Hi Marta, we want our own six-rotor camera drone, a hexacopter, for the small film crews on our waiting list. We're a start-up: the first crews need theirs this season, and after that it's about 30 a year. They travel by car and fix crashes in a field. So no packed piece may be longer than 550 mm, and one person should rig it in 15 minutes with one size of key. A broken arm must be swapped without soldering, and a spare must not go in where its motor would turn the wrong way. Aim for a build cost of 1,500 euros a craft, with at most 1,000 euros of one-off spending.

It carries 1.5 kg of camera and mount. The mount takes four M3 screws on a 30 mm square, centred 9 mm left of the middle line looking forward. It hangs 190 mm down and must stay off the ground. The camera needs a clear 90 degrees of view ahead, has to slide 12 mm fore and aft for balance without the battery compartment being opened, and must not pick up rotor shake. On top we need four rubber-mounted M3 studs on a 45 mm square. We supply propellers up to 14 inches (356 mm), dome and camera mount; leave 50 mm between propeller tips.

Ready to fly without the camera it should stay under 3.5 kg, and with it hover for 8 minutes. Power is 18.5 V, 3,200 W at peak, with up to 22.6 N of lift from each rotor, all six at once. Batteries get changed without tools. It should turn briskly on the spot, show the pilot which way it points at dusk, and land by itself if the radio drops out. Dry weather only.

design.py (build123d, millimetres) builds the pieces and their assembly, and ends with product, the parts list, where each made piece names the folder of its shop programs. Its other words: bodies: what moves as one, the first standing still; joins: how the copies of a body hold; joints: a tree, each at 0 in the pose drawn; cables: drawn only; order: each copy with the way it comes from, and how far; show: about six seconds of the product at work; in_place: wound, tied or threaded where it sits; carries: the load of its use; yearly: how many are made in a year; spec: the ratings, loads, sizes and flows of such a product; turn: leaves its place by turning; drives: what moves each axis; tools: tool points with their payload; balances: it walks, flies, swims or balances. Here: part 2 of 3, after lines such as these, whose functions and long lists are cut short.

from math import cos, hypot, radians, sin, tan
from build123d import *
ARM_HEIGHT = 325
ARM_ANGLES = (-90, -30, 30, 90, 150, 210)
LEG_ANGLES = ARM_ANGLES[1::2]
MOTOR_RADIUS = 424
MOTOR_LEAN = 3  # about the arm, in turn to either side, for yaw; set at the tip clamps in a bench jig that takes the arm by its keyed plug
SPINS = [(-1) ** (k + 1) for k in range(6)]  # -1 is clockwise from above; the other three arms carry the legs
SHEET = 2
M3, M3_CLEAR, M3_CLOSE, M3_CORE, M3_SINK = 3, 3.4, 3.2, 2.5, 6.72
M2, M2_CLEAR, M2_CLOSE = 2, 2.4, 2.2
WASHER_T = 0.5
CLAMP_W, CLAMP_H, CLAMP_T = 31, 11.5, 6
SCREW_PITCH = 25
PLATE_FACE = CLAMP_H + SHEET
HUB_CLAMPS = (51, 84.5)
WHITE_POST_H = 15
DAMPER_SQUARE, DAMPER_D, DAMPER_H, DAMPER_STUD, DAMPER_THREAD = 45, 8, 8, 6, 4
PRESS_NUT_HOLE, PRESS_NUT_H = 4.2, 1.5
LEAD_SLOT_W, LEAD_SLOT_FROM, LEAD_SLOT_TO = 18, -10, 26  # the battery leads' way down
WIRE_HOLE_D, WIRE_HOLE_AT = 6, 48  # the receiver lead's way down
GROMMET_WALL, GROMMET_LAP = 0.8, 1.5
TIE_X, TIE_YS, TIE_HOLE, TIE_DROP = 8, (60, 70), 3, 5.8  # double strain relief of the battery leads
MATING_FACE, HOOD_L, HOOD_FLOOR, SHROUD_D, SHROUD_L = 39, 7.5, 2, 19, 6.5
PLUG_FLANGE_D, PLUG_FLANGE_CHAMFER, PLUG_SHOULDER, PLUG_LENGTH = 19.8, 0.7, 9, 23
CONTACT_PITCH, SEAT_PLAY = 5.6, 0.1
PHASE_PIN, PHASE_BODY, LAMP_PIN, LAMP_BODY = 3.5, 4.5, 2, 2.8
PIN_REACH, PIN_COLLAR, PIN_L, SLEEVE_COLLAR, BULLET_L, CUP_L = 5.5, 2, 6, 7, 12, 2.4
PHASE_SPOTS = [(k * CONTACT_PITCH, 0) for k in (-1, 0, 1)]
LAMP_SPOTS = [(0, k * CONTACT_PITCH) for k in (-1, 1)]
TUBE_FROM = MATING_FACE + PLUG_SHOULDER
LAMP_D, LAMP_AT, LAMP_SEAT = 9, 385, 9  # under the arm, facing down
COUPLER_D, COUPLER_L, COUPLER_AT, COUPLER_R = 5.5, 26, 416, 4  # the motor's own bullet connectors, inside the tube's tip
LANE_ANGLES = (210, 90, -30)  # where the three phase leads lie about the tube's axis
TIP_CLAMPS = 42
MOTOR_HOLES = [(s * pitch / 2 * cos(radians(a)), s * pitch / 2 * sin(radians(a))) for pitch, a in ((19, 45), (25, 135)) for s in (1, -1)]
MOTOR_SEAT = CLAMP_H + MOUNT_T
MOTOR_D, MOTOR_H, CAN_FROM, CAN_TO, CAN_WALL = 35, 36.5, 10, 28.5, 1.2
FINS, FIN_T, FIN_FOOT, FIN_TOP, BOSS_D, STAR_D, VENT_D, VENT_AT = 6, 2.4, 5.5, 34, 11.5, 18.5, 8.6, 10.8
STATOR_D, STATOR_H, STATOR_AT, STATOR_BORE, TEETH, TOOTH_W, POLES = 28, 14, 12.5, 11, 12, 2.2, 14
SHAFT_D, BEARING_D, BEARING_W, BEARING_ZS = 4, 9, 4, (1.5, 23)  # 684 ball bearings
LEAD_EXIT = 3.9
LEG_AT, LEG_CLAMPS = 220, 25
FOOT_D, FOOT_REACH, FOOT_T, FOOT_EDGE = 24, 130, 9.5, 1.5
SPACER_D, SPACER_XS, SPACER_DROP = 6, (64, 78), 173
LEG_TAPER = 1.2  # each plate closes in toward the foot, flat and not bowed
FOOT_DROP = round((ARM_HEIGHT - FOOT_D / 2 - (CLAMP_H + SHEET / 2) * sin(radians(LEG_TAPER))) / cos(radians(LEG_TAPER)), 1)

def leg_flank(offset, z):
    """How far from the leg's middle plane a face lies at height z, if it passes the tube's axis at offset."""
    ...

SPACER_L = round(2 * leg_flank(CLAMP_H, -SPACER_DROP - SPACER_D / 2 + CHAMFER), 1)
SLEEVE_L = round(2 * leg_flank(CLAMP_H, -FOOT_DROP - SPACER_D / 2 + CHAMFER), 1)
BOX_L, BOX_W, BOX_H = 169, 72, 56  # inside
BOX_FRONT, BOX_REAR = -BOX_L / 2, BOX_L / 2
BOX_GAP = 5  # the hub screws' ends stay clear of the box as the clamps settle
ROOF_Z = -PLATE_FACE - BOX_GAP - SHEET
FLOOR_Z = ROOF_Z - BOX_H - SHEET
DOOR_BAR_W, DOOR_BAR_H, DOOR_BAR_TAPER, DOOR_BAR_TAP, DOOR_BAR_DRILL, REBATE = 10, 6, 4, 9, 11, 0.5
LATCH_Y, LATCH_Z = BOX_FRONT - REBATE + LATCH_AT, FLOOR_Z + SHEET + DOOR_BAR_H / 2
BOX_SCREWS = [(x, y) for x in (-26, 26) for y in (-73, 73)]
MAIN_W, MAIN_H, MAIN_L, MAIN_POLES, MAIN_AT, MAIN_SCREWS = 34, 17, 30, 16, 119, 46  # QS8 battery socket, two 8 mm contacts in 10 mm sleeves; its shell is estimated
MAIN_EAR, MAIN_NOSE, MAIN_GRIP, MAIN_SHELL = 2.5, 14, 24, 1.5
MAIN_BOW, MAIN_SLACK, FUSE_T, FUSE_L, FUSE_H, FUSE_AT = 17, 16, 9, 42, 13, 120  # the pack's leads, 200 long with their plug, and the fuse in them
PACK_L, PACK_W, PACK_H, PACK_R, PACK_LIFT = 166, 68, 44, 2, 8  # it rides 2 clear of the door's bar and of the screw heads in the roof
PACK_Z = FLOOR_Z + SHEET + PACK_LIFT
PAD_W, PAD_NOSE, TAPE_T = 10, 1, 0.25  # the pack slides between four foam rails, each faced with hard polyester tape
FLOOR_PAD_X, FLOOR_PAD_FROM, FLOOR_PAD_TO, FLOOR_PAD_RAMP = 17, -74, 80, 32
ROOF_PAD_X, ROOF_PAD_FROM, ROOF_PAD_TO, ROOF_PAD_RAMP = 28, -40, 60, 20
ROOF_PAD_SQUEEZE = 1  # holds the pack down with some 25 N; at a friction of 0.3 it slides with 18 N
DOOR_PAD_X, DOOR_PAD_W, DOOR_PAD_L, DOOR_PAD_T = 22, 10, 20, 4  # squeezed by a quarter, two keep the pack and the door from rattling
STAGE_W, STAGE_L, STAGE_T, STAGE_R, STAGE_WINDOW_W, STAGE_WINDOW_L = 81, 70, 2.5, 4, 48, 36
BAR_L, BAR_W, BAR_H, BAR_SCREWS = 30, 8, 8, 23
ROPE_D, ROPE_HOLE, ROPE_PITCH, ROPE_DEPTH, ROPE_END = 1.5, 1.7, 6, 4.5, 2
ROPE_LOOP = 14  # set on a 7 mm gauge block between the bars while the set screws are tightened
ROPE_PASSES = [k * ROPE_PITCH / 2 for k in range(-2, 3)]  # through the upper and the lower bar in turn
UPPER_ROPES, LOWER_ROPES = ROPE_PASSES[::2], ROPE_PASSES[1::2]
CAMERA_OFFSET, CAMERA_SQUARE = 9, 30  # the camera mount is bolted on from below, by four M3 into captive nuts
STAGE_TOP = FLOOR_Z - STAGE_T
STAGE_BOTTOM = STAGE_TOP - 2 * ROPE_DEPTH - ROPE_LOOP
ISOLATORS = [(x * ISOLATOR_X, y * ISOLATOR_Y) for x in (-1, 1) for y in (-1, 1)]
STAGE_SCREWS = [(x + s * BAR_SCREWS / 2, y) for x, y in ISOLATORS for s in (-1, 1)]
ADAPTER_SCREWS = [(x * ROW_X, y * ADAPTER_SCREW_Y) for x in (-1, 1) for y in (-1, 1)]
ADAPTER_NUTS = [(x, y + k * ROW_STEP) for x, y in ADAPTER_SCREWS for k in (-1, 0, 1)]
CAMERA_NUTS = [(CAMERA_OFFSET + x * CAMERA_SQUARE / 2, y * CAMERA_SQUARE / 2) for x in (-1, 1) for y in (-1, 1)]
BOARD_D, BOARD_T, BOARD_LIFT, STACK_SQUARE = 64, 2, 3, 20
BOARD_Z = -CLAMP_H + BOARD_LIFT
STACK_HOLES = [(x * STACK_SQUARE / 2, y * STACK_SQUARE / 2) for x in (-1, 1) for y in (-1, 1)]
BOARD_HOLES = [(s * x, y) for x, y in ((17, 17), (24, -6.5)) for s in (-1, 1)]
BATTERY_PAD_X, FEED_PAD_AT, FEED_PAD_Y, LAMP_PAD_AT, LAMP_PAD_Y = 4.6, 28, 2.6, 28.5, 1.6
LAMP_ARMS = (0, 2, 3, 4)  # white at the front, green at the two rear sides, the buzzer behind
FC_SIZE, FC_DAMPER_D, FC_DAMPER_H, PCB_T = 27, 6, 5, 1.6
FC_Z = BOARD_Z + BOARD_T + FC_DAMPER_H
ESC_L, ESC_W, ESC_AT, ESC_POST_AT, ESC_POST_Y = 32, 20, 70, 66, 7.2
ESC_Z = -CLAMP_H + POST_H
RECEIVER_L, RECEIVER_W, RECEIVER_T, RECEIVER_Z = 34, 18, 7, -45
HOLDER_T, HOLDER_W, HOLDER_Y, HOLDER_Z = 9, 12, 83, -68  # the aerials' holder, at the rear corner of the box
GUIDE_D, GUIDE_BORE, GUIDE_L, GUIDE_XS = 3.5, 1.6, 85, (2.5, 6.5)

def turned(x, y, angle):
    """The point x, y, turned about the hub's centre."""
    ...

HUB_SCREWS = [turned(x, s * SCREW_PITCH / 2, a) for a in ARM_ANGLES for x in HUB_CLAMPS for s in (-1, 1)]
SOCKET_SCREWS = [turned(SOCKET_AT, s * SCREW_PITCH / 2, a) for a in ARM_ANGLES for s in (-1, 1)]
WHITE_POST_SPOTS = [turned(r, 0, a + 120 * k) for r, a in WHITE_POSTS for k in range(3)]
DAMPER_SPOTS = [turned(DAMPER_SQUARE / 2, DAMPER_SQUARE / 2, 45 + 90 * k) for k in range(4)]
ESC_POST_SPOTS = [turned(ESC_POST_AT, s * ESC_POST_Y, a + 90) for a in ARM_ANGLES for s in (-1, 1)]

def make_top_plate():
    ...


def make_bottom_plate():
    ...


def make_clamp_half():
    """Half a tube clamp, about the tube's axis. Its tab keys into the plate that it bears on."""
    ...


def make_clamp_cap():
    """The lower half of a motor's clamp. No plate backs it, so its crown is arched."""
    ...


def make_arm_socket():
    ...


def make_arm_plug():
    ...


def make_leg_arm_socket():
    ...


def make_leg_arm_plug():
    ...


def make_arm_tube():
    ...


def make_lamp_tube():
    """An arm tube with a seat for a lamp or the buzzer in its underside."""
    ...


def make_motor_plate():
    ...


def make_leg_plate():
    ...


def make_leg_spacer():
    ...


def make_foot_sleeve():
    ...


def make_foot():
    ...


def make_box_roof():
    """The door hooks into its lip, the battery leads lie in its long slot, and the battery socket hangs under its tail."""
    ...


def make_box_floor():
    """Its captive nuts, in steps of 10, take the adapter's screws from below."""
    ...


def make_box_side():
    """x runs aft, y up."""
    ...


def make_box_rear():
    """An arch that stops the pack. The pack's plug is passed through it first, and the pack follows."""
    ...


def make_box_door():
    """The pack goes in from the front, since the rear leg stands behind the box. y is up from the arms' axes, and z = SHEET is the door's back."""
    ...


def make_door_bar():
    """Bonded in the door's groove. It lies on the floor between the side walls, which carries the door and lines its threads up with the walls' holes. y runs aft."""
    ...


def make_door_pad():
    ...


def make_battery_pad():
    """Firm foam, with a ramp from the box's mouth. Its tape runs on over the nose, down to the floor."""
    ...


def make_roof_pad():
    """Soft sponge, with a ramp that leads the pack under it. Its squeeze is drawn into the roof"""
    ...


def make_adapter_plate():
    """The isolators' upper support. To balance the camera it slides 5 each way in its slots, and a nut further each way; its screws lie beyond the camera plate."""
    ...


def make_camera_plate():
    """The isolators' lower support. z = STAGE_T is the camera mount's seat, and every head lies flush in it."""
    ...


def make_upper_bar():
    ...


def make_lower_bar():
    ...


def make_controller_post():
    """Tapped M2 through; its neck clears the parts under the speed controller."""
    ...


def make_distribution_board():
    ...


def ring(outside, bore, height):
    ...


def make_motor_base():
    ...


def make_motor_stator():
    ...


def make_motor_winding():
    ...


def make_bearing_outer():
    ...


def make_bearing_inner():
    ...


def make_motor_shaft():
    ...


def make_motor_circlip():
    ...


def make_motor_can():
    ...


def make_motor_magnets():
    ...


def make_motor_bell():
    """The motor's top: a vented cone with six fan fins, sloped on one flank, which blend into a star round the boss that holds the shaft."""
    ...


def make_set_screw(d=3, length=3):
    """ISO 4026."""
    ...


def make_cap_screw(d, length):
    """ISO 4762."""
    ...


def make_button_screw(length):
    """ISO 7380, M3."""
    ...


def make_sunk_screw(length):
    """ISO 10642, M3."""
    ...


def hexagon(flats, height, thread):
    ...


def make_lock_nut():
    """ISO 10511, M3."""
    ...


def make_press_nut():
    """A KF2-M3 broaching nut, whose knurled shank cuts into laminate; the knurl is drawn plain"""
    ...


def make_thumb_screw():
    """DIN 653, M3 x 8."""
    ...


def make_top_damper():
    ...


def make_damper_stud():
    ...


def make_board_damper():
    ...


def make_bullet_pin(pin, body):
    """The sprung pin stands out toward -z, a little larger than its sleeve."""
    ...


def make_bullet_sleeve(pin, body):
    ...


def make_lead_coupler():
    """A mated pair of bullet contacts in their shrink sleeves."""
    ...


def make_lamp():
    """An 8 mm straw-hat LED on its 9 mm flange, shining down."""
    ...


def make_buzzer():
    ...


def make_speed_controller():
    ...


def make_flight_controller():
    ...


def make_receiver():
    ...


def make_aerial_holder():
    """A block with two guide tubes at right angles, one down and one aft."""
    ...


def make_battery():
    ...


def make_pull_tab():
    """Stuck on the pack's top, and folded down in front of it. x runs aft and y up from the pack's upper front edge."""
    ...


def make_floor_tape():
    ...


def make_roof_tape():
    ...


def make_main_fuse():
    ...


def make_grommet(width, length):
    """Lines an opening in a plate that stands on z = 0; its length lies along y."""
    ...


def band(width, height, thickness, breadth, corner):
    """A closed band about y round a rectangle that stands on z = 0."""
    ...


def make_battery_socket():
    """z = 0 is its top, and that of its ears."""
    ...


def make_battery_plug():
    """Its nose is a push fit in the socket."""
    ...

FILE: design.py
def make_isolator_rope():
    """One length of rope, wound twice round through both bars."""
    edge, bulge = BAR_W / 2, BAR_W / 2 + hypot(ROPE_LOOP, ROPE_PITCH / 2) / 2
    start = (-edge - ROPE_END, ROPE_PASSES[0], ROPE_LOOP / 2)
    with BuildPart() as rope:
        with BuildLine():
            here = start
            for k, (y, next_y) in enumerate(zip(ROPE_PASSES, ROPE_PASSES[1:])):
                side, z = (-1) ** k, (-1) ** k * ROPE_LOOP / 2
                Line(here, (side * edge, y, z))
                here = (side * edge, next_y, -z)
                ThreePointArc((side * edge, y, z), (side * bulge, (y + next_y) / 2, 0), here)
            Line(here, (edge + ROPE_END, ROPE_PASSES[-1], ROPE_LOOP / 2))
        with BuildSketch(Plane(start, x_dir=(0, 1, 0), z_dir=(1, 0, 0))):
            Circle(ROPE_D / 2)
        sweep()
    return rope.part


# ================================================================ places

HUB = Pos(0, 0, ARM_HEIGHT)
FLIP = Rot(180, 0, 0)
ALONG = Plane.YZ.location  # a piece's z along the arm, its y up
SIDES = (-1, 1)
ARMS = [HUB * Rot(0, 0, a) for a in ARM_ANGLES]
WEDGES = [arm * Rot(0, 0, 90) for arm in ARMS]  # each arm's speed controller lies a quarter turn on
TIPS = [arm * Rot(spin * MOTOR_LEAN, 0, 0) * Pos(MOTOR_RADIUS, 0, 0) for arm, spin in zip(ARMS, SPINS)]
MOTORS = [tip * Pos(0, 0, MOTOR_SEAT) for tip in TIPS]
JOINTS = [arm * Pos(MATING_FACE, 0, 0) * ALONG for arm in ARMS]
LEGS = [HUB * Rot(0, 0, a) * Pos(LEG_AT, 0, 0) for a in LEG_ANGLES]
TIP_SCREWS = [(x * TIP_CLAMPS / 2, y * SCREW_PITCH / 2) for x in SIDES for y in SIDES]
LEG_SCREWS = [(x * LEG_CLAMPS / 2, z * SCREW_PITCH / 2) for x in SIDES for z in SIDES]
ACROSS = Rot(0, 0, 90)  # an isolator's bars lie across the box
UPPER_BARS = [HUB * Pos(x, y, STAGE_TOP) * ACROSS * FLIP for x, y in ISOLATORS]
LOWER_BARS = [HUB * Pos(x, y, STAGE_BOTTOM) * ACROSS for x, y in ISOLATORS]
MAIN = HUB * Pos(0, MAIN_AT, ROOF_Z)
MAIN_Z = ROOF_Z - MAIN_H / 2
DOOR = HUB * Pos(0, BOX_FRONT - SHEET, 0) * Rot(0, 0, 180) * Rot(90, 0, 0)
FLOOR_RAILS = [HUB * Pos(side * FLOOR_PAD_X - PAD_W / 2, 0, FLOOR_Z + SHEET) * ALONG for side in SIDES]
ROOF_RAILS = [HUB * Pos(side * ROOF_PAD_X - PAD_W / 2, 0, ROOF_Z + ROOF_PAD_SQUEEZE) * ALONG for side in SIDES]
HOLDER = HUB * Pos(BOX_W / 2 + SHEET, HOLDER_Y, HOLDER_Z)
LAMPS = [ARMS[k] * Pos(LAMP_AT, 0, -LAMP_SEAT) for k in LAMP_ARMS]


def on_hub(spots, z, turn=Rot(0, 0, 0)):
    return [HUB * Pos(x, y, z) * turn for x, y in spots]


def on_leg(side, x, y, through):
    """A head or nut on the outer face of a leg plate, over its hole x, y; through: how far out the middle of its bore's length lies."""
    z = y * cos(radians(LEG_TAPER)) - through * sin(radians(LEG_TAPER))
    return Pos(x, side * leg_flank(PLATE_FACE, z + 2), z) * Rot(-90 * side, 0, 0)


def in_leg(x, y):
    """A spacer between the plates of a leg, in line with their holes x, y."""
    return Pos(x, 0, y * cos(radians(LEG_TAPER)) - (CLAMP_H + 1) * sin(radians(LEG_TAPER))) * Rot(90, 0, 0)


if __name__ == "__main__":
    clamp, arm_tube, lamp_tube = make_clamp_half(), make_arm_tube(), make_lamp_tube()
    socket, plug, leg_socket, leg_plug = make_arm_socket(), make_arm_plug(), make_leg_arm_socket(), make_leg_arm_plug()
    motor_plate, leg_plate, leg_spacer, sleeve, foot = make_motor_plate(), make_leg_plate(), make_leg_spacer(), make_foot_sleeve(), make_foot()
    box_side, thumb_screw, pad, roof_pad, door_pad = make_box_side(), make_thumb_screw(), make_battery_pad(), make_roof_pad(), make_door_pad()
    floor_tape, roof_tape, sunk8 = make_floor_tape(), make_roof_tape(), make_sunk_screw(8)
    cap, coupler, post, upper_bar, lower_bar, rope = make_clamp_cap(), make_lead_coupler(), make_controller_post(), make_upper_bar(), make_lower_bar(), make_isolator_rope()
    base, stator, winding, bell, can, magnets = make_motor_base(), make_motor_stator(), make_motor_winding(), make_motor_bell(), make_motor_can(), make_motor_magnets()
    shaft, circlip, outer, inner, grub = make_motor_shaft(), make_motor_circlip(), make_bearing_outer(), make_bearing_inner(), make_set_screw(2.5)
    phase_pin, lamp_pin = make_bullet_pin(PHASE_PIN, PHASE_BODY), make_bullet_pin(LAMP_PIN, LAMP_BODY)
    phase_sleeve, lamp_sleeve = make_bullet_sleeve(PHASE_PIN, PHASE_BODY), make_bullet_sleeve(LAMP_PIN, LAMP_BODY)
    cap8, cap10, m3x30, m3x32, m2x5, m2x10 = [make_cap_screw(*size) for size in ((3, 8), (3, 10), (3, 30), (3, 32), (2, 5), (2, 10))]
    m3x5, m3x6, m3x8, m3x10, m3x14 = [make_button_screw(length) for length in (5, 6, 8, 10, 14)]
    lock_nut, press_nut, m2_nut, washer, set_screw = make_lock_nut(), make_press_nut(), hexagon(4, 1.6, 2), ring(7, M3_CLOSE, WASHER_T), make_set_screw()
    white_post, damper, stud, board_damper = hexagon(5.5, WHITE_POST_H, 3), make_top_damper(), make_damper_stud(), make_board_damper()
    box_spacer, board_spacer, esc, lamp = ring(7, M3_CLOSE, BOX_GAP), ring(4.5, M2_CLOSE, BOARD_LIFT), make_speed_controller(), make_lamp()
    tie = band(2 * TIE_X - 1, SHEET + TIE_DROP, 1, 2.5, 1.5)

    assembly = Compound(children=[
        HUB * Pos(0, 0, -PLATE_FACE) * make_bottom_plate(),  # Bottom plate-1
        HUB * Pos(0, 0, CLAMP_H) * make_top_plate(),  # Top plate-1
        *[arm * Pos(x, 0, 0) * Rot(roll, 0, 0) * ALONG * clamp for arm in ARMS for roll in (180, 0) for x in HUB_CLAMPS],  # Clamp half
        *[tip * Pos(s * TIP_CLAMPS / 2, 0, 0) * ALONG * clamp for tip in TIPS for s in SIDES],  # Clamp half
        *[leg * Pos(s * LEG_CLAMPS / 2, 0, 0) * Rot(-side * (90 + LEG_TAPER), 0, 0) * ALONG * clamp for leg in LEGS for side in SIDES for s in SIDES],  # Clamp half
        *[tip * Pos(s * TIP_CLAMPS / 2, 0, 0) * FLIP * ALONG * cap for tip in TIPS for s in SIDES],  # Clamp cap
        *[place * m3x30 for place in on_hub(HUB_SCREWS, PLATE_FACE)],  # Hub screw
        *[place * press_nut for place in on_hub(HUB_SCREWS, -PLATE_FACE, FLIP)],  # Press nut
        *[place * white_post for place in on_hub(WHITE_POST_SPOTS, PLATE_FACE)],  # White post
        *[place * damper for place in on_hub(DAMPER_SPOTS, PLATE_FACE)],  # Top damper
        *[place * stud for place in on_hub(DAMPER_SPOTS, PLATE_FACE)],  # Damper stud
        *[place * m3x8 for place in on_hub(WHITE_POST_SPOTS, CLAMP_H, FLIP)],  # Top screw
        *[place * m3x5 for place in on_hub(DAMPER_SPOTS, CLAMP_H, FLIP)],  # Damper screw
        *[joint * socket for joint in JOINTS[::2]],  # Arm socket
        *[joint * leg_socket for joint in JOINTS[1::2]],  # Leg arm socket
        *[place * cap10 for place in on_hub(SOCKET_SCREWS, PLATE_FACE)],  # Arm socket screw
        *[joint * Pos(*spot) * FLIP * phase_pin for joint in JOINTS for spot in PHASE_SPOTS],  # Phase pin
        *[joint * Pos(*spot) * FLIP * lamp_pin for joint in JOINTS for spot in LAMP_SPOTS],  # Lamp pin
        *[joint * plug for joint in JOINTS[::2]],  # Arm plug
        *[joint * leg_plug for joint in JOINTS[1::2]],  # Leg arm plug
        *[joint * Pos(*spot) * phase_sleeve for joint in JOINTS for spot in PHASE_SPOTS],  # Phase sleeve
        *[joint * Pos(*spot) * lamp_sleeve for joint in JOINTS for spot in LAMP_SPOTS],  # Lamp sleeve
        *[ARMS[k] * Pos(TUBE_FROM, 0, 0) * lamp_tube for k in LAMP_ARMS],  # Lamp tube
        *[ARMS[k] * Pos(TUBE_FROM, 0, 0) * arm_tube for k in range(6) if k not in LAMP_ARMS],  # Arm tube
        *[arm * Pos(COUPLER_AT, *turned(COUPLER_R, 0, a)) * ALONG * coupler for arm in ARMS for a in LANE_ANGLES],  # Lead coupler
        LAMPS[0] * lamp,  # White lamp-1
        *[LAMPS[k] * lamp for k in (1, 3)],  # Green lamp
        LAMPS[2] * make_buzzer(),  # Buzzer-1
        *[tip * Pos(0, 0, CLAMP_H) * motor_plate for tip in TIPS],  # Motor plate
        *[tip * Pos(x, y, MOTOR_SEAT) * m3x32 for tip in TIPS for x, y in TIP_SCREWS],  # Tip screw
        *[tip * Pos(x, y, -CLAMP_H) * FLIP * washer for tip in TIPS for x, y in TIP_SCREWS],  # Tip washer
        *[tip * Pos(x, y, -CLAMP_H - WASHER_T) * FLIP * lock_nut for tip in TIPS for x, y in TIP_SCREWS],  # Tip nut
        *[tip * Pos(x, y, CLAMP_H) * FLIP * m3x6 for tip in TIPS for x, y in MOTOR_HOLES],  # Motor screw
        *[motor * base for motor in MOTORS],  # Motor base
        *[motor * stator for motor in MOTORS],  # Motor stator
        *[motor * winding for motor in MOTORS],  # Motor winding
        *[motor * Pos(0, 0, z) * outer for motor in MOTORS for z in BEARING_ZS],  # Bearing outer ring
        *[motor * Pos(0, 0, z) * inner for motor in MOTORS for z in BEARING_ZS],  # Bearing inner ring
        *[motor * shaft for motor in MOTORS],  # Motor shaft
        *[motor * Pos(0, 0, BEARING_ZS[0] - 0.6) * circlip for motor in MOTORS],  # Motor circlip
        *[motor * bell for motor in MOTORS],  # Motor bell
        *[motor * Pos(SHAFT_D / 2 + 3, 0, FIN_TOP + 0.6) * ALONG * grub for motor in MOTORS],  # Bell grub screw
        *[motor * Pos(0, 0, CAN_FROM) * can for motor in MOTORS],  # Motor can
        *[motor * Pos(0, 0, STATOR_AT) * magnets for motor in MOTORS],  # Motor magnets
        *[leg * Rot(-side * LEG_TAPER, 0, 0) * Pos(0, side * (CLAMP_H + SHEET / 2) + SHEET / 2, 0) * Rot(90, 0, 0) * leg_plate for leg in LEGS for side in SIDES],  # Leg plate
        *[leg * on_leg(-1, x, y, PLATE_FACE / 2) * m3x32 for leg in LEGS for x, y in LEG_SCREWS],  # Leg screw
        *[leg * on_leg(1, x, y, PLATE_FACE / 2) * lock_nut for leg in LEGS for x, y in LEG_SCREWS],  # Leg nut
        *[leg * in_leg(x, -SPACER_DROP) * leg_spacer for leg in LEGS for x in SPACER_XS],  # Leg spacer
        *[leg * on_leg(side, x, -SPACER_DROP, CLAMP_H + 1) * m3x8 for leg in LEGS for side in SIDES for x in SPACER_XS],  # Spacer screw
        *[leg * in_leg(FOOT_REACH, -FOOT_DROP) * foot for leg in LEGS],  # Foot
        *[leg * in_leg(FOOT_REACH, -FOOT_DROP) * sleeve for leg in LEGS],  # Foot sleeve
        *[leg * on_leg(side, FOOT_REACH, -FOOT_DROP, CLAMP_H + 1) * m3x6 for leg in LEGS for side in SIDES],  # Foot screw
        HUB * Pos(0, 0, BOARD_Z) * make_distribution_board(),  # Distribution board-1
        *[place * board_spacer for place in on_hub(BOARD_HOLES, -CLAMP_H)],  # Board spacer
        *[place * m2x10 for place in on_hub(BOARD_HOLES, -PLATE_FACE, FLIP)],  # Board screw
        *[place * m2x5 for place in on_hub(STACK_HOLES, BOARD_Z, FLIP)],  # Stack screw
        *[place * board_damper for place in on_hub(STACK_HOLES, BOARD_Z + BOARD_T)],  # Board damper
        HUB * Pos(0, 0, FC_Z) * make_flight_controller(),  # Flight controller-1
        *[place * m2_nut for place in on_hub(BOARD_HOLES, BOARD_Z + BOARD_T) + on_hub(STACK_HOLES, FC_Z + PCB_T)],  # Board nut
        *[wedge * Pos(ESC_AT, 0, ESC_Z) * esc for wedge in WEDGES],  # Speed controller
        *[place * post for place in on_hub(ESC_POST_SPOTS, -CLAMP_H)],  # Controller post
        *[place * m2x5 for place in on_hub(ESC_POST_SPOTS, -PLATE_FACE, FLIP)],  # Post screw
        *[place * m2x5 for place in on_hub(ESC_POST_SPOTS, ESC_Z + PCB_T)],  # Controller screw
        HUB * Pos(0, (LEAD_SLOT_FROM + LEAD_SLOT_TO) / 2, -PLATE_FACE) * make_grommet(LEAD_SLOT_W, LEAD_SLOT_TO - LEAD_SLOT_FROM),  # Lead grommet-1
        HUB * Pos(WIRE_HOLE_AT, 0, -PLATE_FACE) * make_grommet(WIRE_HOLE_D, WIRE_HOLE_D),  # Signal grommet-1
        HUB * Pos(0, 0, ROOF_Z) * make_box_roof(),  # Box roof-1
        HUB * Pos(0, 0, FLOOR_Z) * make_box_floor(),  # Box floor-1
        *[HUB * Pos(side * (BOX_W + SHEET) / 2 - SHEET / 2, 0, 0) * ALONG * box_side for side in SIDES],  # Box side
        HUB * Pos(0, BOX_REAR + SHEET, ROOF_Z - BOX_H / 2) * Rot(90, 0, 0) * make_box_rear(),  # Box rear-1
        DOOR * make_box_door(),  # Box door-1
        *[DOOR * Pos(side * DOOR_PAD_X, PACK_Z + PACK_H / 2, SHEET) * door_pad for side in SIDES],  # Door pad
        HUB * Pos(0, BOX_FRONT - REBATE, LATCH_Z) * make_door_bar(),  # Door bar-1
        *[HUB * Pos(side * (BOX_W / 2 + SHEET), LATCH_Y, LATCH_Z) * Rot(0, 90 * side, 0) * thumb_screw for side in SIDES],  # Thumb screw
        *[place * box_spacer for place in on_hub(BOX_SCREWS, ROOF_Z + SHEET)],  # Box spacer
        *[place * m3x14 for place in on_hub(BOX_SCREWS, ROOF_Z, FLIP)],  # Box screw
        *[place * lock_nut for place in on_hub(BOX_SCREWS, -CLAMP_H)],  # Box nut
        HUB * Pos(BOX_W / 2 + SHEET, 0, RECEIVER_Z) * make_receiver(),  # Receiver-1
        HOLDER * make_aerial_holder(),  # Aerial holder-1
        *[rail * pad for rail in FLOOR_RAILS],  # Battery pad
        *[rail * floor_tape for rail in FLOOR_RAILS],  # Floor tape
        *[rail * roof_pad for rail in ROOF_RAILS],  # Roof pad
        *[rail * roof_tape for rail in ROOF_RAILS],  # Roof tape
        HUB * Pos(0, BOX_REAR - PACK_L, PACK_Z) * make_battery(),  # Battery-1
        HUB * Pos(0, BOX_REAR - PACK_L, PACK_Z + PACK_H) * ALONG * make_pull_tab(),  # Pull tab-1
        HUB * Pos(BATTERY_PAD_X, FUSE_AT, MAIN_Z - 2 * MAIN_BOW) * make_main_fuse(),  # Main fuse-1
        *[HUB * Pos(0, y, -PLATE_FACE - TIE_DROP) * tie for y in TIE_YS],  # Cable tie
        MAIN * make_battery_socket(),  # Battery socket-1
        MAIN * Pos(0, MAIN_L / 2, -MAIN_H / 2) * make_battery_plug(),  # Battery plug-1
        *[MAIN * Pos(side * MAIN_SCREWS / 2, 0, -MAIN_EAR) * FLIP * m3x10 for side in SIDES],  # Socket screw
        *[MAIN * Pos(side * MAIN_SCREWS / 2, 0, SHEET) * lock_nut for side in SIDES],  # Socket nut
        HUB * Pos(0, 0, STAGE_TOP) * make_adapter_plate(),  # Adapter plate-1
        *[place * cap8 for place in on_hub(ADAPTER_SCREWS, STAGE_TOP - WASHER_T, FLIP)],  # Adapter screw
        *[place * washer for place in on_hub(ADAPTER_SCREWS, STAGE_TOP, FLIP)],  # Adapter washer
        *[place * press_nut for place in on_hub(ADAPTER_NUTS, FLOOR_Z + SHEET)],  # Adapter nut
        *[place * upper_bar for place in UPPER_BARS],  # Upper bar
        *[place * lower_bar for place in LOWER_BARS],  # Lower bar
        *[HUB * Pos(x, y, (STAGE_TOP + STAGE_BOTTOM) / 2) * ACROSS * rope for x, y in ISOLATORS],  # Isolator rope
        *[place * Pos(0, y, ROPE_DEPTH - ROPE_D / 2 - 3) * FLIP * set_screw for bars, ropes in ((LOWER_BARS, LOWER_ROPES), (UPPER_BARS, UPPER_ROPES)) for place in bars for y in ropes],  # Rope screw
        *[place * sunk8 for place in on_hub(STAGE_SCREWS, FLOOR_Z) + on_hub(STAGE_SCREWS, STAGE_BOTTOM - STAGE_T, FLIP)],  # Bar screw
        HUB * Pos(0, 0, STAGE_BOTTOM) * FLIP * make_camera_plate(),  # Camera plate-1
        *[place * press_nut for place in on_hub(CAMERA_NUTS, STAGE_BOTTOM)],  # Camera nut
    ])


# ================================================================ the product


def at(place, x=0, y=0, z=0):
    return [round(v, 3) for v in (place * Pos(x, y, z)).position]


def way(place, x=0, y=0, z=0):
    return [round(v, 5) for v in ((place * Pos(x, y, z)).position - place.position).normalized()]


def named(piece, count, group=0):
    """The names of one group of count copies."""
    return [f"{piece}-{group * count + k + 1}" for k in range(count)]


def cable(d, finish, *points):
    """A cable through points (place, position, direction)."""
    return {"d": d, "finish": finish, "through": [["frame", at(place, *spot), way(place, *heading)] for place, spot, heading in points]}


def tapped(d, pitch, spots, z0, z1, male=False):
    return [{"male": male, "d": d, "pitch": pitch, "from": [x, y, z0], "to": [x, y, z1]} for x, y in spots]


BLACK, RED, GREY = "black rubber", "#7a1512 rubber", "#303030 rubber"
OUT, IN, DOWN, UP = (1, 0, 0), (-1, 0, 0), (0, 0, -1), (0, 0, 1)
PHASE_WIRE, FEED_WIRE, MAIN_WIRE, THIN_WIRE = 2.5, 3.2, 5.5, 1  # 16, 14, 8 and 26 AWG, silicone; signal leads are ribbons of the last
LOOP_REACH = ((45, 48, 51), (40, 47, 56), (68, 72, 76), (42, 45, 48), (40, 50, 47), (43, 50, 53))  # of each motor's leads, from its axis
LOOP_SWING = (-8, 0, -8, 0, -4, 0)
LOOP_RISE = (0, 1.5, 0, 0, 2, 4)
LOOP_BOTTOM = -4.5
TWIST_FROM, TWIST_PITCH, TWIST_TURNS, TWIST_R = 115, 60, 4, 5.5  # some 35 of slack, to draw the couplers out of the tube
LAMP_LANE = 8.2
BOARD_TOP = BOARD_Z + BOARD_T
PIN_CUP, SLEEVE_CUP = MATING_FACE - PIN_L + CUP_L - 0.5, MATING_FACE + BULLET_L - CUP_L + 0.5  # where the leads end in the arm joint's contacts


def motor_lead(k, lane):
    """Out of the motor, and round into the open tube to its coupler."""
    tip, y, reach, swing, top = TIPS[k], 3 * (lane - 1), LOOP_REACH[k][lane], LOOP_SWING[k], MOTOR_SEAT + LEAD_EXIT
    bow, spot = (top + LOOP_RISE[k] - LOOP_BOTTOM) / 2, turned(COUPLER_R, 0, LANE_ANGLES[lane])
    return cable(PHASE_WIRE, BLACK, (tip, (10, y, top), OUT), (tip, (reach - bow, y + swing / 2, top + LOOP_RISE[k]), (1, swing / 25, 0)), (tip, (reach, y + swing, LOOP_BOTTOM + bow), DOWN),
                 (tip, (reach - bow, y + swing / 2.5, LOOP_BOTTOM), (-1, -swing / 25, 0)), (ARMS[k], (COUPLER_AT + COUPLER_L / 2, *spot), IN), (ARMS[k], (COUPLER_AT + 3, *spot), IN))


def arm_lead(k, lane):
    """From its sleeve in the plug, loosely twisted along the tube, to its coupler."""
    arm, pin, angle = ARMS[k], PHASE_SPOTS[lane][0], LANE_ANGLES[lane]
    twist = [(arm, (TWIST_FROM + TWIST_PITCH * n / 4, *turned(TWIST_R, 0, angle + 90 * n)), (TWIST_PITCH, *turned(0, radians(360) * TWIST_R, angle + 90 * n))) for n in range(4 * TWIST_TURNS)]
    return cable(PHASE_WIRE, BLACK, (arm, (SLEEVE_CUP, pin, 0), OUT), (arm, (MATING_FACE + PLUG_LENGTH + 3, pin, 0), OUT), *twist,
                 *[(arm, (x, *turned(COUPLER_R, 0, angle)), OUT) for x in (TWIST_FROM + TWIST_TURNS * TWIST_PITCH + 5, COUPLER_AT - COUPLER_L / 2, COUPLER_AT - 3)])


def hub_lead(k, lane):
    """From an arm's socket up through the hub's opening, and down between two sockets to its speed controller."""
    arm, wedge, pin, y = ARMS[k], WEDGES[k], PHASE_SPOTS[lane][0], 3 * (1 - lane)
    crown = 6.3 + 2.4 * lane
    return cable(PHASE_WIRE, BLACK, (arm, (PIN_CUP, pin, 0), IN), (arm, (MATING_FACE - SHROUD_L, pin, 0), IN),
                 (arm, (18, pin + 2, 6.6), (-1, 0.3, 1)), (arm, (crown, crown, 13), (-1, 1, 0.9)), (wedge, (27, y, 9.4), (1, 0, -0.8)),
                 (wedge, (44, y, 2.5), (1, 0, -0.25)), (wedge, (ESC_AT - ESC_L / 2 + 4, y, ESC_Z + PCB_T + PHASE_WIRE / 2), OUT))


def feed(k, side):
    z = BOARD_TOP + FEED_WIRE / 2
    return cable(FEED_WIRE, RED if side > 0 else BLACK, (WEDGES[k], (FEED_PAD_AT, side * FEED_PAD_Y, z), OUT), (WEDGES[k], (40, side * 2, z), OUT),
                 (WEDGES[k], (ESC_AT - ESC_L / 2 - 1, side * 2, ESC_Z - FEED_WIRE / 2), OUT), (WEDGES[k], (ESC_AT - ESC_L / 2 + 3, side * 2, ESC_Z - FEED_WIRE / 2), OUT))


def throttle(k):
    """Signal and ground from the nearest socket of the flight controller to a speed controller."""
    angle = ARM_ANGLES[k] + 90
    nearest = 90 * round(angle / 90)
    port = HUB * Rot(0, 0, nearest)
    return cable(THIN_WIRE, GREY, (port, (FC_SIZE / 2, (angle - nearest) / 12, FC_Z + 3), OUT), (WEDGES[k], (30, 0, -1), OUT), (WEDGES[k], (44, 0, -1.5), OUT),
                 (WEDGES[k], (ESC_AT - ESC_L / 2, 0, ESC_Z + PCB_T / 2), OUT))


def socket_lamp_lead(k, side):
    """One pole of a lamp or the buzzer, from the distribution board to an arm's socket."""
    arm, z = ARMS[k], side * CONTACT_PITCH
    if side > 0:
        start = [(arm, (LAMP_PAD_AT, LAMP_PAD_Y, BOARD_TOP), UP), (arm, (LAMP_PAD_AT - 1, CONTACT_PITCH / 2, 0), UP)]
    else:
        start = [(arm, (LAMP_PAD_AT, -LAMP_PAD_Y, BOARD_TOP + THIN_WIRE / 2), OUT)]
    return cable(THIN_WIRE, RED if side > 0 else BLACK, *start, (arm, (MATING_FACE - SHROUD_L, 0, z), OUT), (arm, (PIN_CUP, 0, z), OUT))


def tube_lamp_lead(k, side):
    """The same pole, from the plug along the tube."""
    arm, z = ARMS[k], side * CONTACT_PITCH
    return cable(THIN_WIRE, RED if side > 0 else BLACK, (arm, (SLEEVE_CUP, 0, z), OUT), (arm, (MATING_FACE + PLUG_LENGTH + 3, 0, z), OUT),
                 (arm, (TWIST_FROM - 30, side * LAMP_LANE * 0.7, side * LAMP_LANE * 0.7), (8, side, -side)), (arm, (TWIST_FROM, side * LAMP_LANE, 0), OUT),
                 (arm, (TWIST_FROM + TWIST_TURNS * TWIST_PITCH - 10, side * LAMP_LANE, 0), OUT), (arm, (LAMP_AT - 17, side * 5.2, -6.2), (5, -side, -0.6)),
                 (arm, (LAMP_AT - 1, side * 1.3, 2.5 - LAMP_SEAT), (1, 0, -0.3)))


def battery_leads(side):
    """One pole: from the pack round to its plug, the plus one by way of the fuse, and from the socket up under the hub to the distribution board."""
    x, pole, finish = side * BATTERY_PAD_X, side * MAIN_POLES / 2, RED if side > 0 else BLACK
    low, high, rear = MAIN_Z - 2 * MAIN_BOW, -PLATE_FACE - TIE_DROP + MAIN_WIRE / 2, MAIN_AT + MAIN_L / 2 + MAIN_GRIP
    aft, fore, turn = (0, 1, 0), (0, -1, 0), rear + MAIN_SLACK
    pack, fuse = (HUB, (x, BOX_REAR, low), aft), [(HUB, (x, FUSE_AT + s * (FUSE_L / 2 - 6), low), aft) for s in SIDES]
    loop = [(HUB, (x, turn, low), aft), (HUB, ((x + pole) / 2, turn + MAIN_BOW, low + MAIN_BOW), UP), (HUB, (pole, turn, MAIN_Z), fore), (HUB, (pole, rear - 2, MAIN_Z), fore)]
    craft = [(HUB, (pole, MAIN_AT - MAIN_L / 2 + 2, MAIN_Z), fore), *[(HUB, (x, y, high), fore) for y in (TIE_YS[1] + 1, TIE_YS[0] - 5)],
             (HUB, (x, 19, high - GROMMET_WALL), fore), (HUB, (x, -0.5, BOARD_Z), (0, -1, 1.1))]
    runs = [[pack, fuse[0]], [fuse[1], *loop]] if side > 0 else [[pack, *loop]]
    return [cable(MAIN_WIRE, finish, *run) for run in (*runs, craft)]


def aerial(k):
    """Coaxial lead from the receiver into a guide tube. Its last 31 mm receive, 40 and more from any carbon: the one below the box, the other behind it."""
    aft, x, entry = (0, 1, 0), GUIDE_XS[k], HOLDER_W / 2 + 2
    start = (HUB, (BOX_W / 2 + SHEET + RECEIVER_T / 2, RECEIVER_L / 2, RECEIVER_Z - 4 * k), aft)
    if k:
        return cable(THIN_WIRE, GREY, start, (HOLDER, (x, -entry, 0), aft), (HOLDER, (x, GUIDE_L - 1, 0), aft))
    return cable(THIN_WIRE, GREY, start, (HOLDER, (x, entry + HOLDER_Z - RECEIVER_Z, RECEIVER_Z - HOLDER_Z), aft), (HOLDER, (x, 0, entry), DOWN), (HOLDER, (x, 0, 1 - GUIDE_L), DOWN))


def fitted(put, place, x, y, z, travel):
    return {"put": put, "from": way(place, x, y, z), "travel": travel}

def tube_of(k):
    return f"Lamp tube-{LAMP_ARMS.index(k) + 1}" if k in LAMP_ARMS else f"Arm tube-{[j for j in range(6) if j not in LAMP_ARMS].index(k) + 1}"


def fixed_part(k):
    return [f"Motor {name}-{k + 1}" for name in ("base", "stator", "winding")] + named("Bearing outer ring", 2, k)


def rotor(k):
    return [f"Motor {name}-{k + 1}" for name in ("bell", "can", "magnets", "shaft", "circlip")] + [f"Bell grub screw-{k + 1}"] + named("Bearing inner ring", 2, k)


def hub_clamps(k, upper):
    return named("Clamp half", 2, 2 * k + upper)


def tip_clamps(k):
    return named("Clamp half", 2, 12 + k)


def leg_clamps(k, far):
    return named("Clamp half", 2, 18 + 2 * k + far)


LAMP_OF = dict(zip(LAMP_ARMS, ("White lamp-1", "Green lamp-1", "Buzzer-1", "Green lamp-2")))


def joint_half(k, half):
    """The name of arm k's socket or plug."""
    return f"{'Leg arm' if k % 2 else 'Arm'} {half}-{k // 2 + 1}"


def contacts(k, kind):
    return named(f"Phase {kind}", 3, k) + named(f"Lamp {kind}", 2, k)


def socket_steps(k):
    """The leads are drawn through the bores and soldered first; then the contacts are pressed in from the mating side."""
    return [{"group": f"socket {k + 1}", "steps": [{"put": [joint_half(k, "socket")]}, fitted(contacts(k, "pin"), ARMS[k], *OUT, 16)]},
            fitted([f"@socket {k + 1}"], HUB, *UP, 40)]


def arm_steps(k):
    arm, tip, n = ARMS[k], TIPS[k], k + 1
    steps = [{"put": [joint_half(k, "plug")]}, fitted(contacts(k, "sleeve"), arm, *IN, 14), fitted([tube_of(k)], arm, *OUT, 20)]
    if k in LAMP_OF:
        steps.append(fitted([LAMP_OF[k]], arm, *DOWN, 10))
    steps += [{"group": f"motor {n}", "steps": [{"put": [f"Motor plate-{n}"]}, fitted(fixed_part(k) + rotor(k), tip, *UP, 10), fitted(named("Motor screw", 4, k), tip, *DOWN, 10),
                                                fitted(tip_clamps(k), tip, *DOWN, 10)]},
              fitted([f"@motor {n}"], tip, *UP, 20), fitted(named("Clamp cap", 2, k), tip, *DOWN, 20), fitted(named("Tip screw", 4, k), tip, *UP, 34),
              fitted(named("Tip washer", 4, k), tip, *DOWN, 10), fitted(named("Tip nut", 4, k), tip, *DOWN, 10), fitted(named("Lead coupler", 3, k), arm, *OUT, 50)]
    return [{"group": f"arm {n}", "steps": steps}, fitted([f"@arm {n}"], arm, *OUT, 60)]


def leg_steps(k):
    """The near plate goes on with its spacers and foot, then the far one closes the leg round the tube."""
    leg, n = LEGS[k], k + 1
    near, far = [leg * Rot(-side * LEG_TAPER, 0, 0) for side in SIDES]
    return [{"group": f"foot {n}", "steps": [{"put": [f"Foot-{n}"]}, fitted([f"Foot sleeve-{n}"], leg, 0, -1, 0, 12)]},
            {"group": f"leg {n}", "steps": [{"put": [f"Leg plate-{2 * n - 1}"]}, fitted(leg_clamps(k, 0), near, 0, 1, 0, 10), fitted(named("Leg spacer", 2, k) + [f"@foot {n}"], leg, 0, 1, 0, 10),
                                            fitted(named("Spacer screw", 2, 2 * k) + [f"Foot screw-{2 * n - 1}"], leg, 0, -1, 0, 10)]},
            fitted([f"@leg {n}"], near, 0, -1, 0, 30), fitted(leg_clamps(k, 1), far, 0, 1, 0, 20), fitted([f"Leg plate-{2 * n}"], far, 0, 1, 0, 10),
            fitted(named("Leg screw", 4, k), leg, 0, -1, 0, 36), fitted(named("Leg nut", 4, k), leg, 0, 1, 0, 12),
            fitted(named("Spacer screw", 2, 2 * k + 1) + [f"Foot screw-{2 * n}"], leg, 0, 1, 0, 10)]


def isolator_steps(k):
    lower_screws = named("Rope screw", len(LOWER_ROPES), k)
    upper_screws = named("Rope screw", len(ISOLATORS) * len(ROPE_PASSES))[len(ISOLATORS) * len(LOWER_ROPES) + k * len(UPPER_ROPES):][:len(UPPER_ROPES)]
    return [{"group": f"isolator {k + 1}", "steps": [{"put": [f"Upper bar-{k + 1}", f"Lower bar-{k + 1}"]}, {"put": [f"Isolator rope-{k + 1}"], "in_place": "threaded"},
                                                     fitted(upper_screws, HUB, *UP, 6), fitted(lower_screws, HUB, *DOWN, 6)]},
            fitted([f"@isolator {k + 1}"], HUB, *DOWN, 10)]


def made(folder, material, finish, **more):
    return {"folder": folder, "material": material, "finish": finish, **more}


def bought(name, finish, material, grams, **more):
    return {"bought": name, "finish": finish, "material": material, "grams": grams, **more}


# Every plate and tube is cut from the carbon-epoxy stock below, with diamond-coated tools.
# Full thrust on all six arms puts 110 MPa on the hub plates (a quarter of their strength) and 28 MPa on the tubes, which bend 1.3 mm.
PLATE_STOCK = "carbon fibre plate, quasi-isotropic with twill faces, 2 mm, 45 GPa, 450 MPa"
THICK_STOCK = "carbon fibre plate, woven 0/90, 2.5 mm, 60 GPa, 600 MPa"
TUBE_STOCK = "carbon fibre tube, roll wrapped, 20 x 18 mm, 85 GPa, 550 MPa"
CARBON = "phenolic laminate"
WEAVE, MATT = "#26241f plastic", "#1d1d1b plastic"
ACETAL, NYLON = "acetal (POM)", "PA6"
ALUMINIUM, STEEL = "aluminium 6061-T6", "stainless steel 304"
MOTOR = "brushless outrunner motor 2814, 770 rpm/V, short shaft, 18.5 V 550 W"
DAMPER = "rubber vibration damper 8 x 8, M3 male and female"

product = {
    "name": "Hexacopter frame",
    "yearly": 30,
    "pieces": {
        "Top plate": made("top_plate", CARBON, WEAVE, stock=PLATE_STOCK),
        "Bottom plate": made("bottom_plate", CARBON, WEAVE, stock=PLATE_STOCK),
        "Clamp half": made("clamp_half", ALUMINIUM, "aluminium"),
        "Clamp cap": made("clamp_cap", ALUMINIUM, "aluminium"),
        "Arm socket": made("arm_socket", NYLON, "black plastic"),
        "Arm plug": made("arm_plug", NYLON, "black plastic"),
        "Leg arm socket": made("leg_arm_socket", NYLON, "black plastic"),
        "Leg arm plug": made("leg_arm_plug", NYLON, "black plastic"),
        "Arm tube": made("arm_tube", CARBON, WEAVE, stock=TUBE_STOCK),
        "Lamp tube": made("lamp_tube", CARBON, WEAVE, stock=TUBE_STOCK),
        "Motor plate": made("motor_plate", CARBON, WEAVE, stock=THICK_STOCK),
        "Leg plate": made("leg_plate", CARBON, MATT, stock=PLATE_STOCK),
        "Leg spacer": made("leg_spacer", ALUMINIUM, "aluminium", threads=tapped(3, 0.5, [(0, 0)], -SPACER_L / 2, SPACER_L / 2)),
        "Foot sleeve": made("foot_sleeve", ALUMINIUM, "aluminium", threads=tapped(3, 0.5, [(0, 0)], -SLEEVE_L / 2, SLEEVE_L / 2)),
        "Foot": made("foot", ACETAL, "white plastic"),
        "Box roof": made("box_roof", CARBON, WEAVE, stock=PLATE_STOCK),
        "Box floor": made("box_floor", CARBON, WEAVE, stock=PLATE_STOCK),
        "Box side": made("box_side", CARBON, WEAVE, stock=PLATE_STOCK),
        "Box rear": made("box_rear", CARBON, WEAVE, stock=PLATE_STOCK),
        "Box door": made("box_door", CARBON, WEAVE, stock=PLATE_STOCK),
        "Door bar": made("door_bar", ALUMINIUM, "aluminium"),
        "Battery pad": made("battery_pad", "foam", "black rubber"),
        "Door pad": made("door_pad", "foam", "black rubber"),
        "Roof pad": made("roof_pad", "foam", "black rubber"),
        "Adapter plate": made("adapter_plate", CARBON, WEAVE, stock=THICK_STOCK),
        "Camera plate": made("camera_plate", CARBON, WEAVE, stock=THICK_STOCK),
        "Upper bar": made("upper_bar", ALUMINIUM, "aluminium"),
        "Lower bar": made("lower_bar", ALUMINIUM, "aluminium"),
        "Controller post": made("controller_post", ALUMINIUM, "aluminium"),
        "Distribution board": made("distribution_board", "FR4", "black plastic"),
        "Motor base": bought(MOTOR, "aluminium", ALUMINIUM, 12, threads=tapped(3, 0.5, MOTOR_HOLES, 0, 5)),
        "Motor stator": bought(MOTOR, "steel", "electrical steel M270-35A", 31),
        "Motor winding": bought(MOTOR, "copper", "copper", 24),
        "Bearing outer ring": bought(MOTOR, "steel", "bearing steel 100Cr6", 0.8),
        "Bearing inner ring": bought(MOTOR, "steel", "bearing steel 100Cr6", 0.3),
        "Motor shaft": bought(MOTOR, "steel", "stainless steel 420", 3.5),
        "Motor circlip": bought(MOTOR, "blackened steel", "spring steel", 0.1),
        "Motor bell": bought(MOTOR, "aluminium", ALUMINIUM, 7),
        "Bell grub screw": bought(MOTOR, "steel", STEEL, 0.1),
        "Motor can": bought(MOTOR, "black paint", "mild steel S235", 18.5),
        "Motor magnets": bought(MOTOR, "nickel", "sintered steel", 17),
        "Phase pin": bought("3.5 mm gold bullet connector 40 A, barbed, male", "gold", "brass C360", 1),
        "Phase sleeve": bought("3.5 mm gold bullet connector 40 A, barbed, female", "gold", "brass C360", 0.9),
        "Lead coupler": bought("3.5 mm gold bullet connector pair 40 A, in shrink sleeve", "black rubber", "brass C360", 2),
        "Lamp pin": bought("2 mm gold bullet connector 10 A, barbed, male", "gold", "brass C360", 0.4),
        "Lamp sleeve": bought("2 mm gold bullet connector 10 A, barbed, female", "gold", "brass C360", 0.3),
        "White lamp": bought("white straw-hat LED 8 mm, 140 deg, 3.3 V 1 W", "clear", "PC", 0.6),
        "Green lamp": bought("green straw-hat LED 8 mm, 140 deg, 3.2 V 1 W", "clear", "PC", 0.6),
        "Buzzer": bought("self-driven magnetic buzzer 9 mm, 5 V 0.15 W", "black plastic", "PBT-GF30", 0.8),
        "Speed controller": bought("brushless speed controller 40 A, 2 to 6 cells, sensorless, multirotor firmware without low-voltage cut-off", "black plastic", "FR4", 18),
        "Flight controller": bought("flight controller 20 x 20 with gyros, accelerometers and barometer, lands by itself on signal loss, 5 V 1 W", "black plastic", "FR4", 7),
        "Receiver": bought("2.4 GHz diversity radio receiver with two aerials and telemetry, 5 V 0.3 W", "black plastic", "ABS", 8),
        "Aerial holder": bought("self-adhesive aerial holder with two guide tubes at 90 deg", "black plastic", "ABS", 3),
        "Pull tab": bought("self-adhesive webbing pull tab 20 x 90", "black rubber", "fabric", 1.2, flexible=True),
        "Floor tape": bought("self-adhesive polyester slide tape 10 x 0.25, 155 long", "black plastic", "PET", 0.5, flexible=True),
        "Roof tape": bought("self-adhesive polyester slide tape 10 x 0.25, 100 long", "black plastic", "PET", 0.35, flexible=True),
        "Battery": bought("lithium polymer battery pack 5S 18.5 V 8000 mAh 30C", "#20262e plastic", "PVC", 930),
        "Battery socket": bought("QS8-S anti-spark battery connector 120 A, 250 A peak, panel socket", "black plastic", "PA6", 24),
        "Battery plug": bought("QS8-S anti-spark battery connector 120 A, 250 A peak, cable plug", "black plastic", "PA6", 24),
        "Main fuse": bought("MIDI strip fuse 200 A 32 V, in shrink sleeve", "black rubber", "PA6", 8),
        "Lead grommet": bought("oval rubber grommet for an 18 x 36 opening in 2 mm sheet", "black rubber", "rubber EPDM", 0.7),
        "Signal grommet": bought("rubber grommet for a 6 mm hole in 2 mm sheet", "black rubber", "rubber EPDM", 0.1),
        "Cable tie": bought("cable tie 2.5 x 100", "black plastic", "PA6", 0.2, flexible=True),
        "Isolator rope": bought("stainless wire rope 7 x 7, 1.5 mm, 135 long", "stainless steel", "stainless steel 316", 1.3, flexible=True),
        "White post": bought("nylon hexagon standoff M3 x 15, tapped through", "white plastic", "PA6", 0.3, threads=tapped(3, 0.5, [(0, 0)], 0, WHITE_POST_H)),
        "Top damper": bought(DAMPER, "black rubber", "rubber NR", 0.9, threads=tapped(3, 0.5, [(0, 0)], 0, DAMPER_THREAD)),
        "Damper stud": bought(DAMPER, "zinc steel", "mild steel S235", 0.6),
        "Board damper": bought("rubber vibration damper 6 x 5, M2 male and female", "black rubber", "rubber NR", 0.5,
                               threads=tapped(2, 0.4, [(0, 0)], 0, 3.8) + tapped(2, 0.4, [(0, 0)], FC_DAMPER_H, FC_DAMPER_H + 4, male=True)),
        "Thumb screw": bought("knurled thumb screw DIN 653 M3 x 8, with nylon locking patch", "black paint", STEEL, 2.6, threads=tapped(3, 0.5, [(0, 0)], 0, -8, male=True)),
        "Board spacer": bought("nylon spacer 4.5 x 2.2 x 3", "black plastic", "PA6", 0.05),
        "Box spacer": bought("nylon spacer 7 x 3.2 x 5", "black plastic", "PA6", 0.15),
        **{name: bought("broaching nut KF2-M3 for laminate, knurled shank", "stainless steel", "stainless steel 303", 0.3, threads=tapped(3, 0.5, [(0, 0)], -PRESS_NUT_H, PRESS_NUT_H))
           for name in ("Press nut", "Adapter nut", "Camera nut")},
        **{name: {"bought": standard, "finish": "stainless steel"} for standard, names in {
            "ISO4762 M3x10": ("Arm socket screw",),
            "ISO4762 M3x8 with nylon locking patch": ("Adapter screw",),
            "ISO4762 M3x30 with nylon locking patch": ("Hub screw",),
            "ISO4762 M3x32": ("Leg screw", "Tip screw"),
            "ISO4762 M2x5": ("Post screw", "Controller screw", "Stack screw"),
            "ISO4762 M2x10": ("Board screw",),
            "ISO7380 M3x5": ("Damper screw",),
            "ISO7380 M3x6": ("Motor screw", "Foot screw"),
            "ISO7380 M3x8": ("Top screw", "Spacer screw"),
            "ISO10642 M3x8": ("Bar screw",),
            "ISO7380 M3x10": ("Socket screw",),
            "ISO7380 M3x14": ("Box screw",),
            "ISO4026 M3x3": ("Rope screw",),
            "ISO10511 M3": ("Tip nut", "Leg nut", "Box nut", "Socket nut"),
            "ISO4032 M2": ("Board nut",),
            "ISO7089 M3": ("Adapter washer", "Tip washer"),
        }.items() for name in names},
    },
    # The camera plate floats on its ropes: under 1.5 kg it bounces at about 30 Hz, and rocks at 8 Hz in pitch and 7 in roll, which the mount's stabiliser takes out.
    "bodies": {"frame": ["Bottom plate-1"], **{f"rotor {k + 1}": rotor(k) for k in range(6)}},
    # The tubes are held by friction in two-piece clamps, whose screws draw a 2 mm gap toward shut. They are set with a torque driver, at the hub and legs to 0.4 N m above
    # the running torque of their lock nut or patch.
    # Screws that are undone often have a locking patch; the other screws without a lock nut or a nylon thread get thread lock.
    "joins": [
        *[[nut, "Bottom plate-1", "press"] for nut in named("Press nut", len(HUB_SCREWS))],
        *[[nut, "Box floor-1", "press"] for nut in named("Adapter nut", len(ADAPTER_NUTS))],
        *[[nut, "Camera plate-1", "press"] for nut in named("Camera nut", len(CAMERA_NUTS))],
        *[[contact, joint_half(k, half), "snap"] for k in range(6) for kind, half in (("pin", "socket"), ("sleeve", "plug")) for contact in contacts(k, kind)],
        *[[tube_of(k), joint_half(k, "plug"), "glue"] for k in range(6)],
        *[[lamp, tube_of(k), "glue"] for k, lamp in LAMP_OF.items()],
        *[[f"Foot sleeve-{n}", f"Foot-{n}", "press"] for n in (1, 2, 3)],
        *[[side, panel, "glue"] for side in named("Box side", 2) for panel in ("Box roof-1", "Box floor-1", "Box rear-1")],
        *[[part, "Box door-1", "glue"] for part in ("Door bar-1", *named("Door pad", 2))],
        *[[pad, "Box floor-1", "glue"] for pad in named("Battery pad", 2)],
        *[[pad, "Box roof-1", "glue"] for pad in named("Roof pad", 2)],
        *[[f"{tape}-{n}", f"{pad}-{n}", "glue"] for tape, pad in (("Floor tape", "Battery pad"), ("Roof tape", "Roof pad")) for n in (1, 2)],
        ["Pull tab-1", "Battery-1", "glue"],
        *[[tie, "Bottom plate-1", "tie"] for tie in named("Cable tie", 2)],
        *[[part, "Box side-2", "glue"] for part in ("Receiver-1", "Aerial holder-1")],  # foam tape
        ["Battery plug-1", "Battery socket-1", "press"],  # held by its sprung contacts, and pulled by hand
    ],
    "joints": [{"name": f"rotor {k + 1}", "type": "hinge", "on": "frame", "moves": f"rotor {k + 1}", "at": at(motor, z=STATOR_AT + STATOR_H / 2), "axis": way(motor, *UP)} for k, motor in enumerate(MOTORS)],
    # Direct drive: 770 rpm/V gives 0.0124 N m/A, so 0.25 N m at 20 A, 0.36 N m at 29 A, and 14,200 rpm unloaded at 18.5 V.
    "drives": [{"joint": f"rotor {n}", "by": [f"Motor stator-{n}", f"Motor magnets-{n}"], "rated": 0.25, "peak": 0.36, "speed": 14200 * 6, "brake": False} for n in range(1, 7)],
    "tools": [{"on": "Camera plate-1", "at": at(HUB, CAMERA_OFFSET, 0, STAGE_BOTTOM - STAGE_T), "payload_kg": 1.5}],
    "balances": True,  # it flies, once its propellers are on
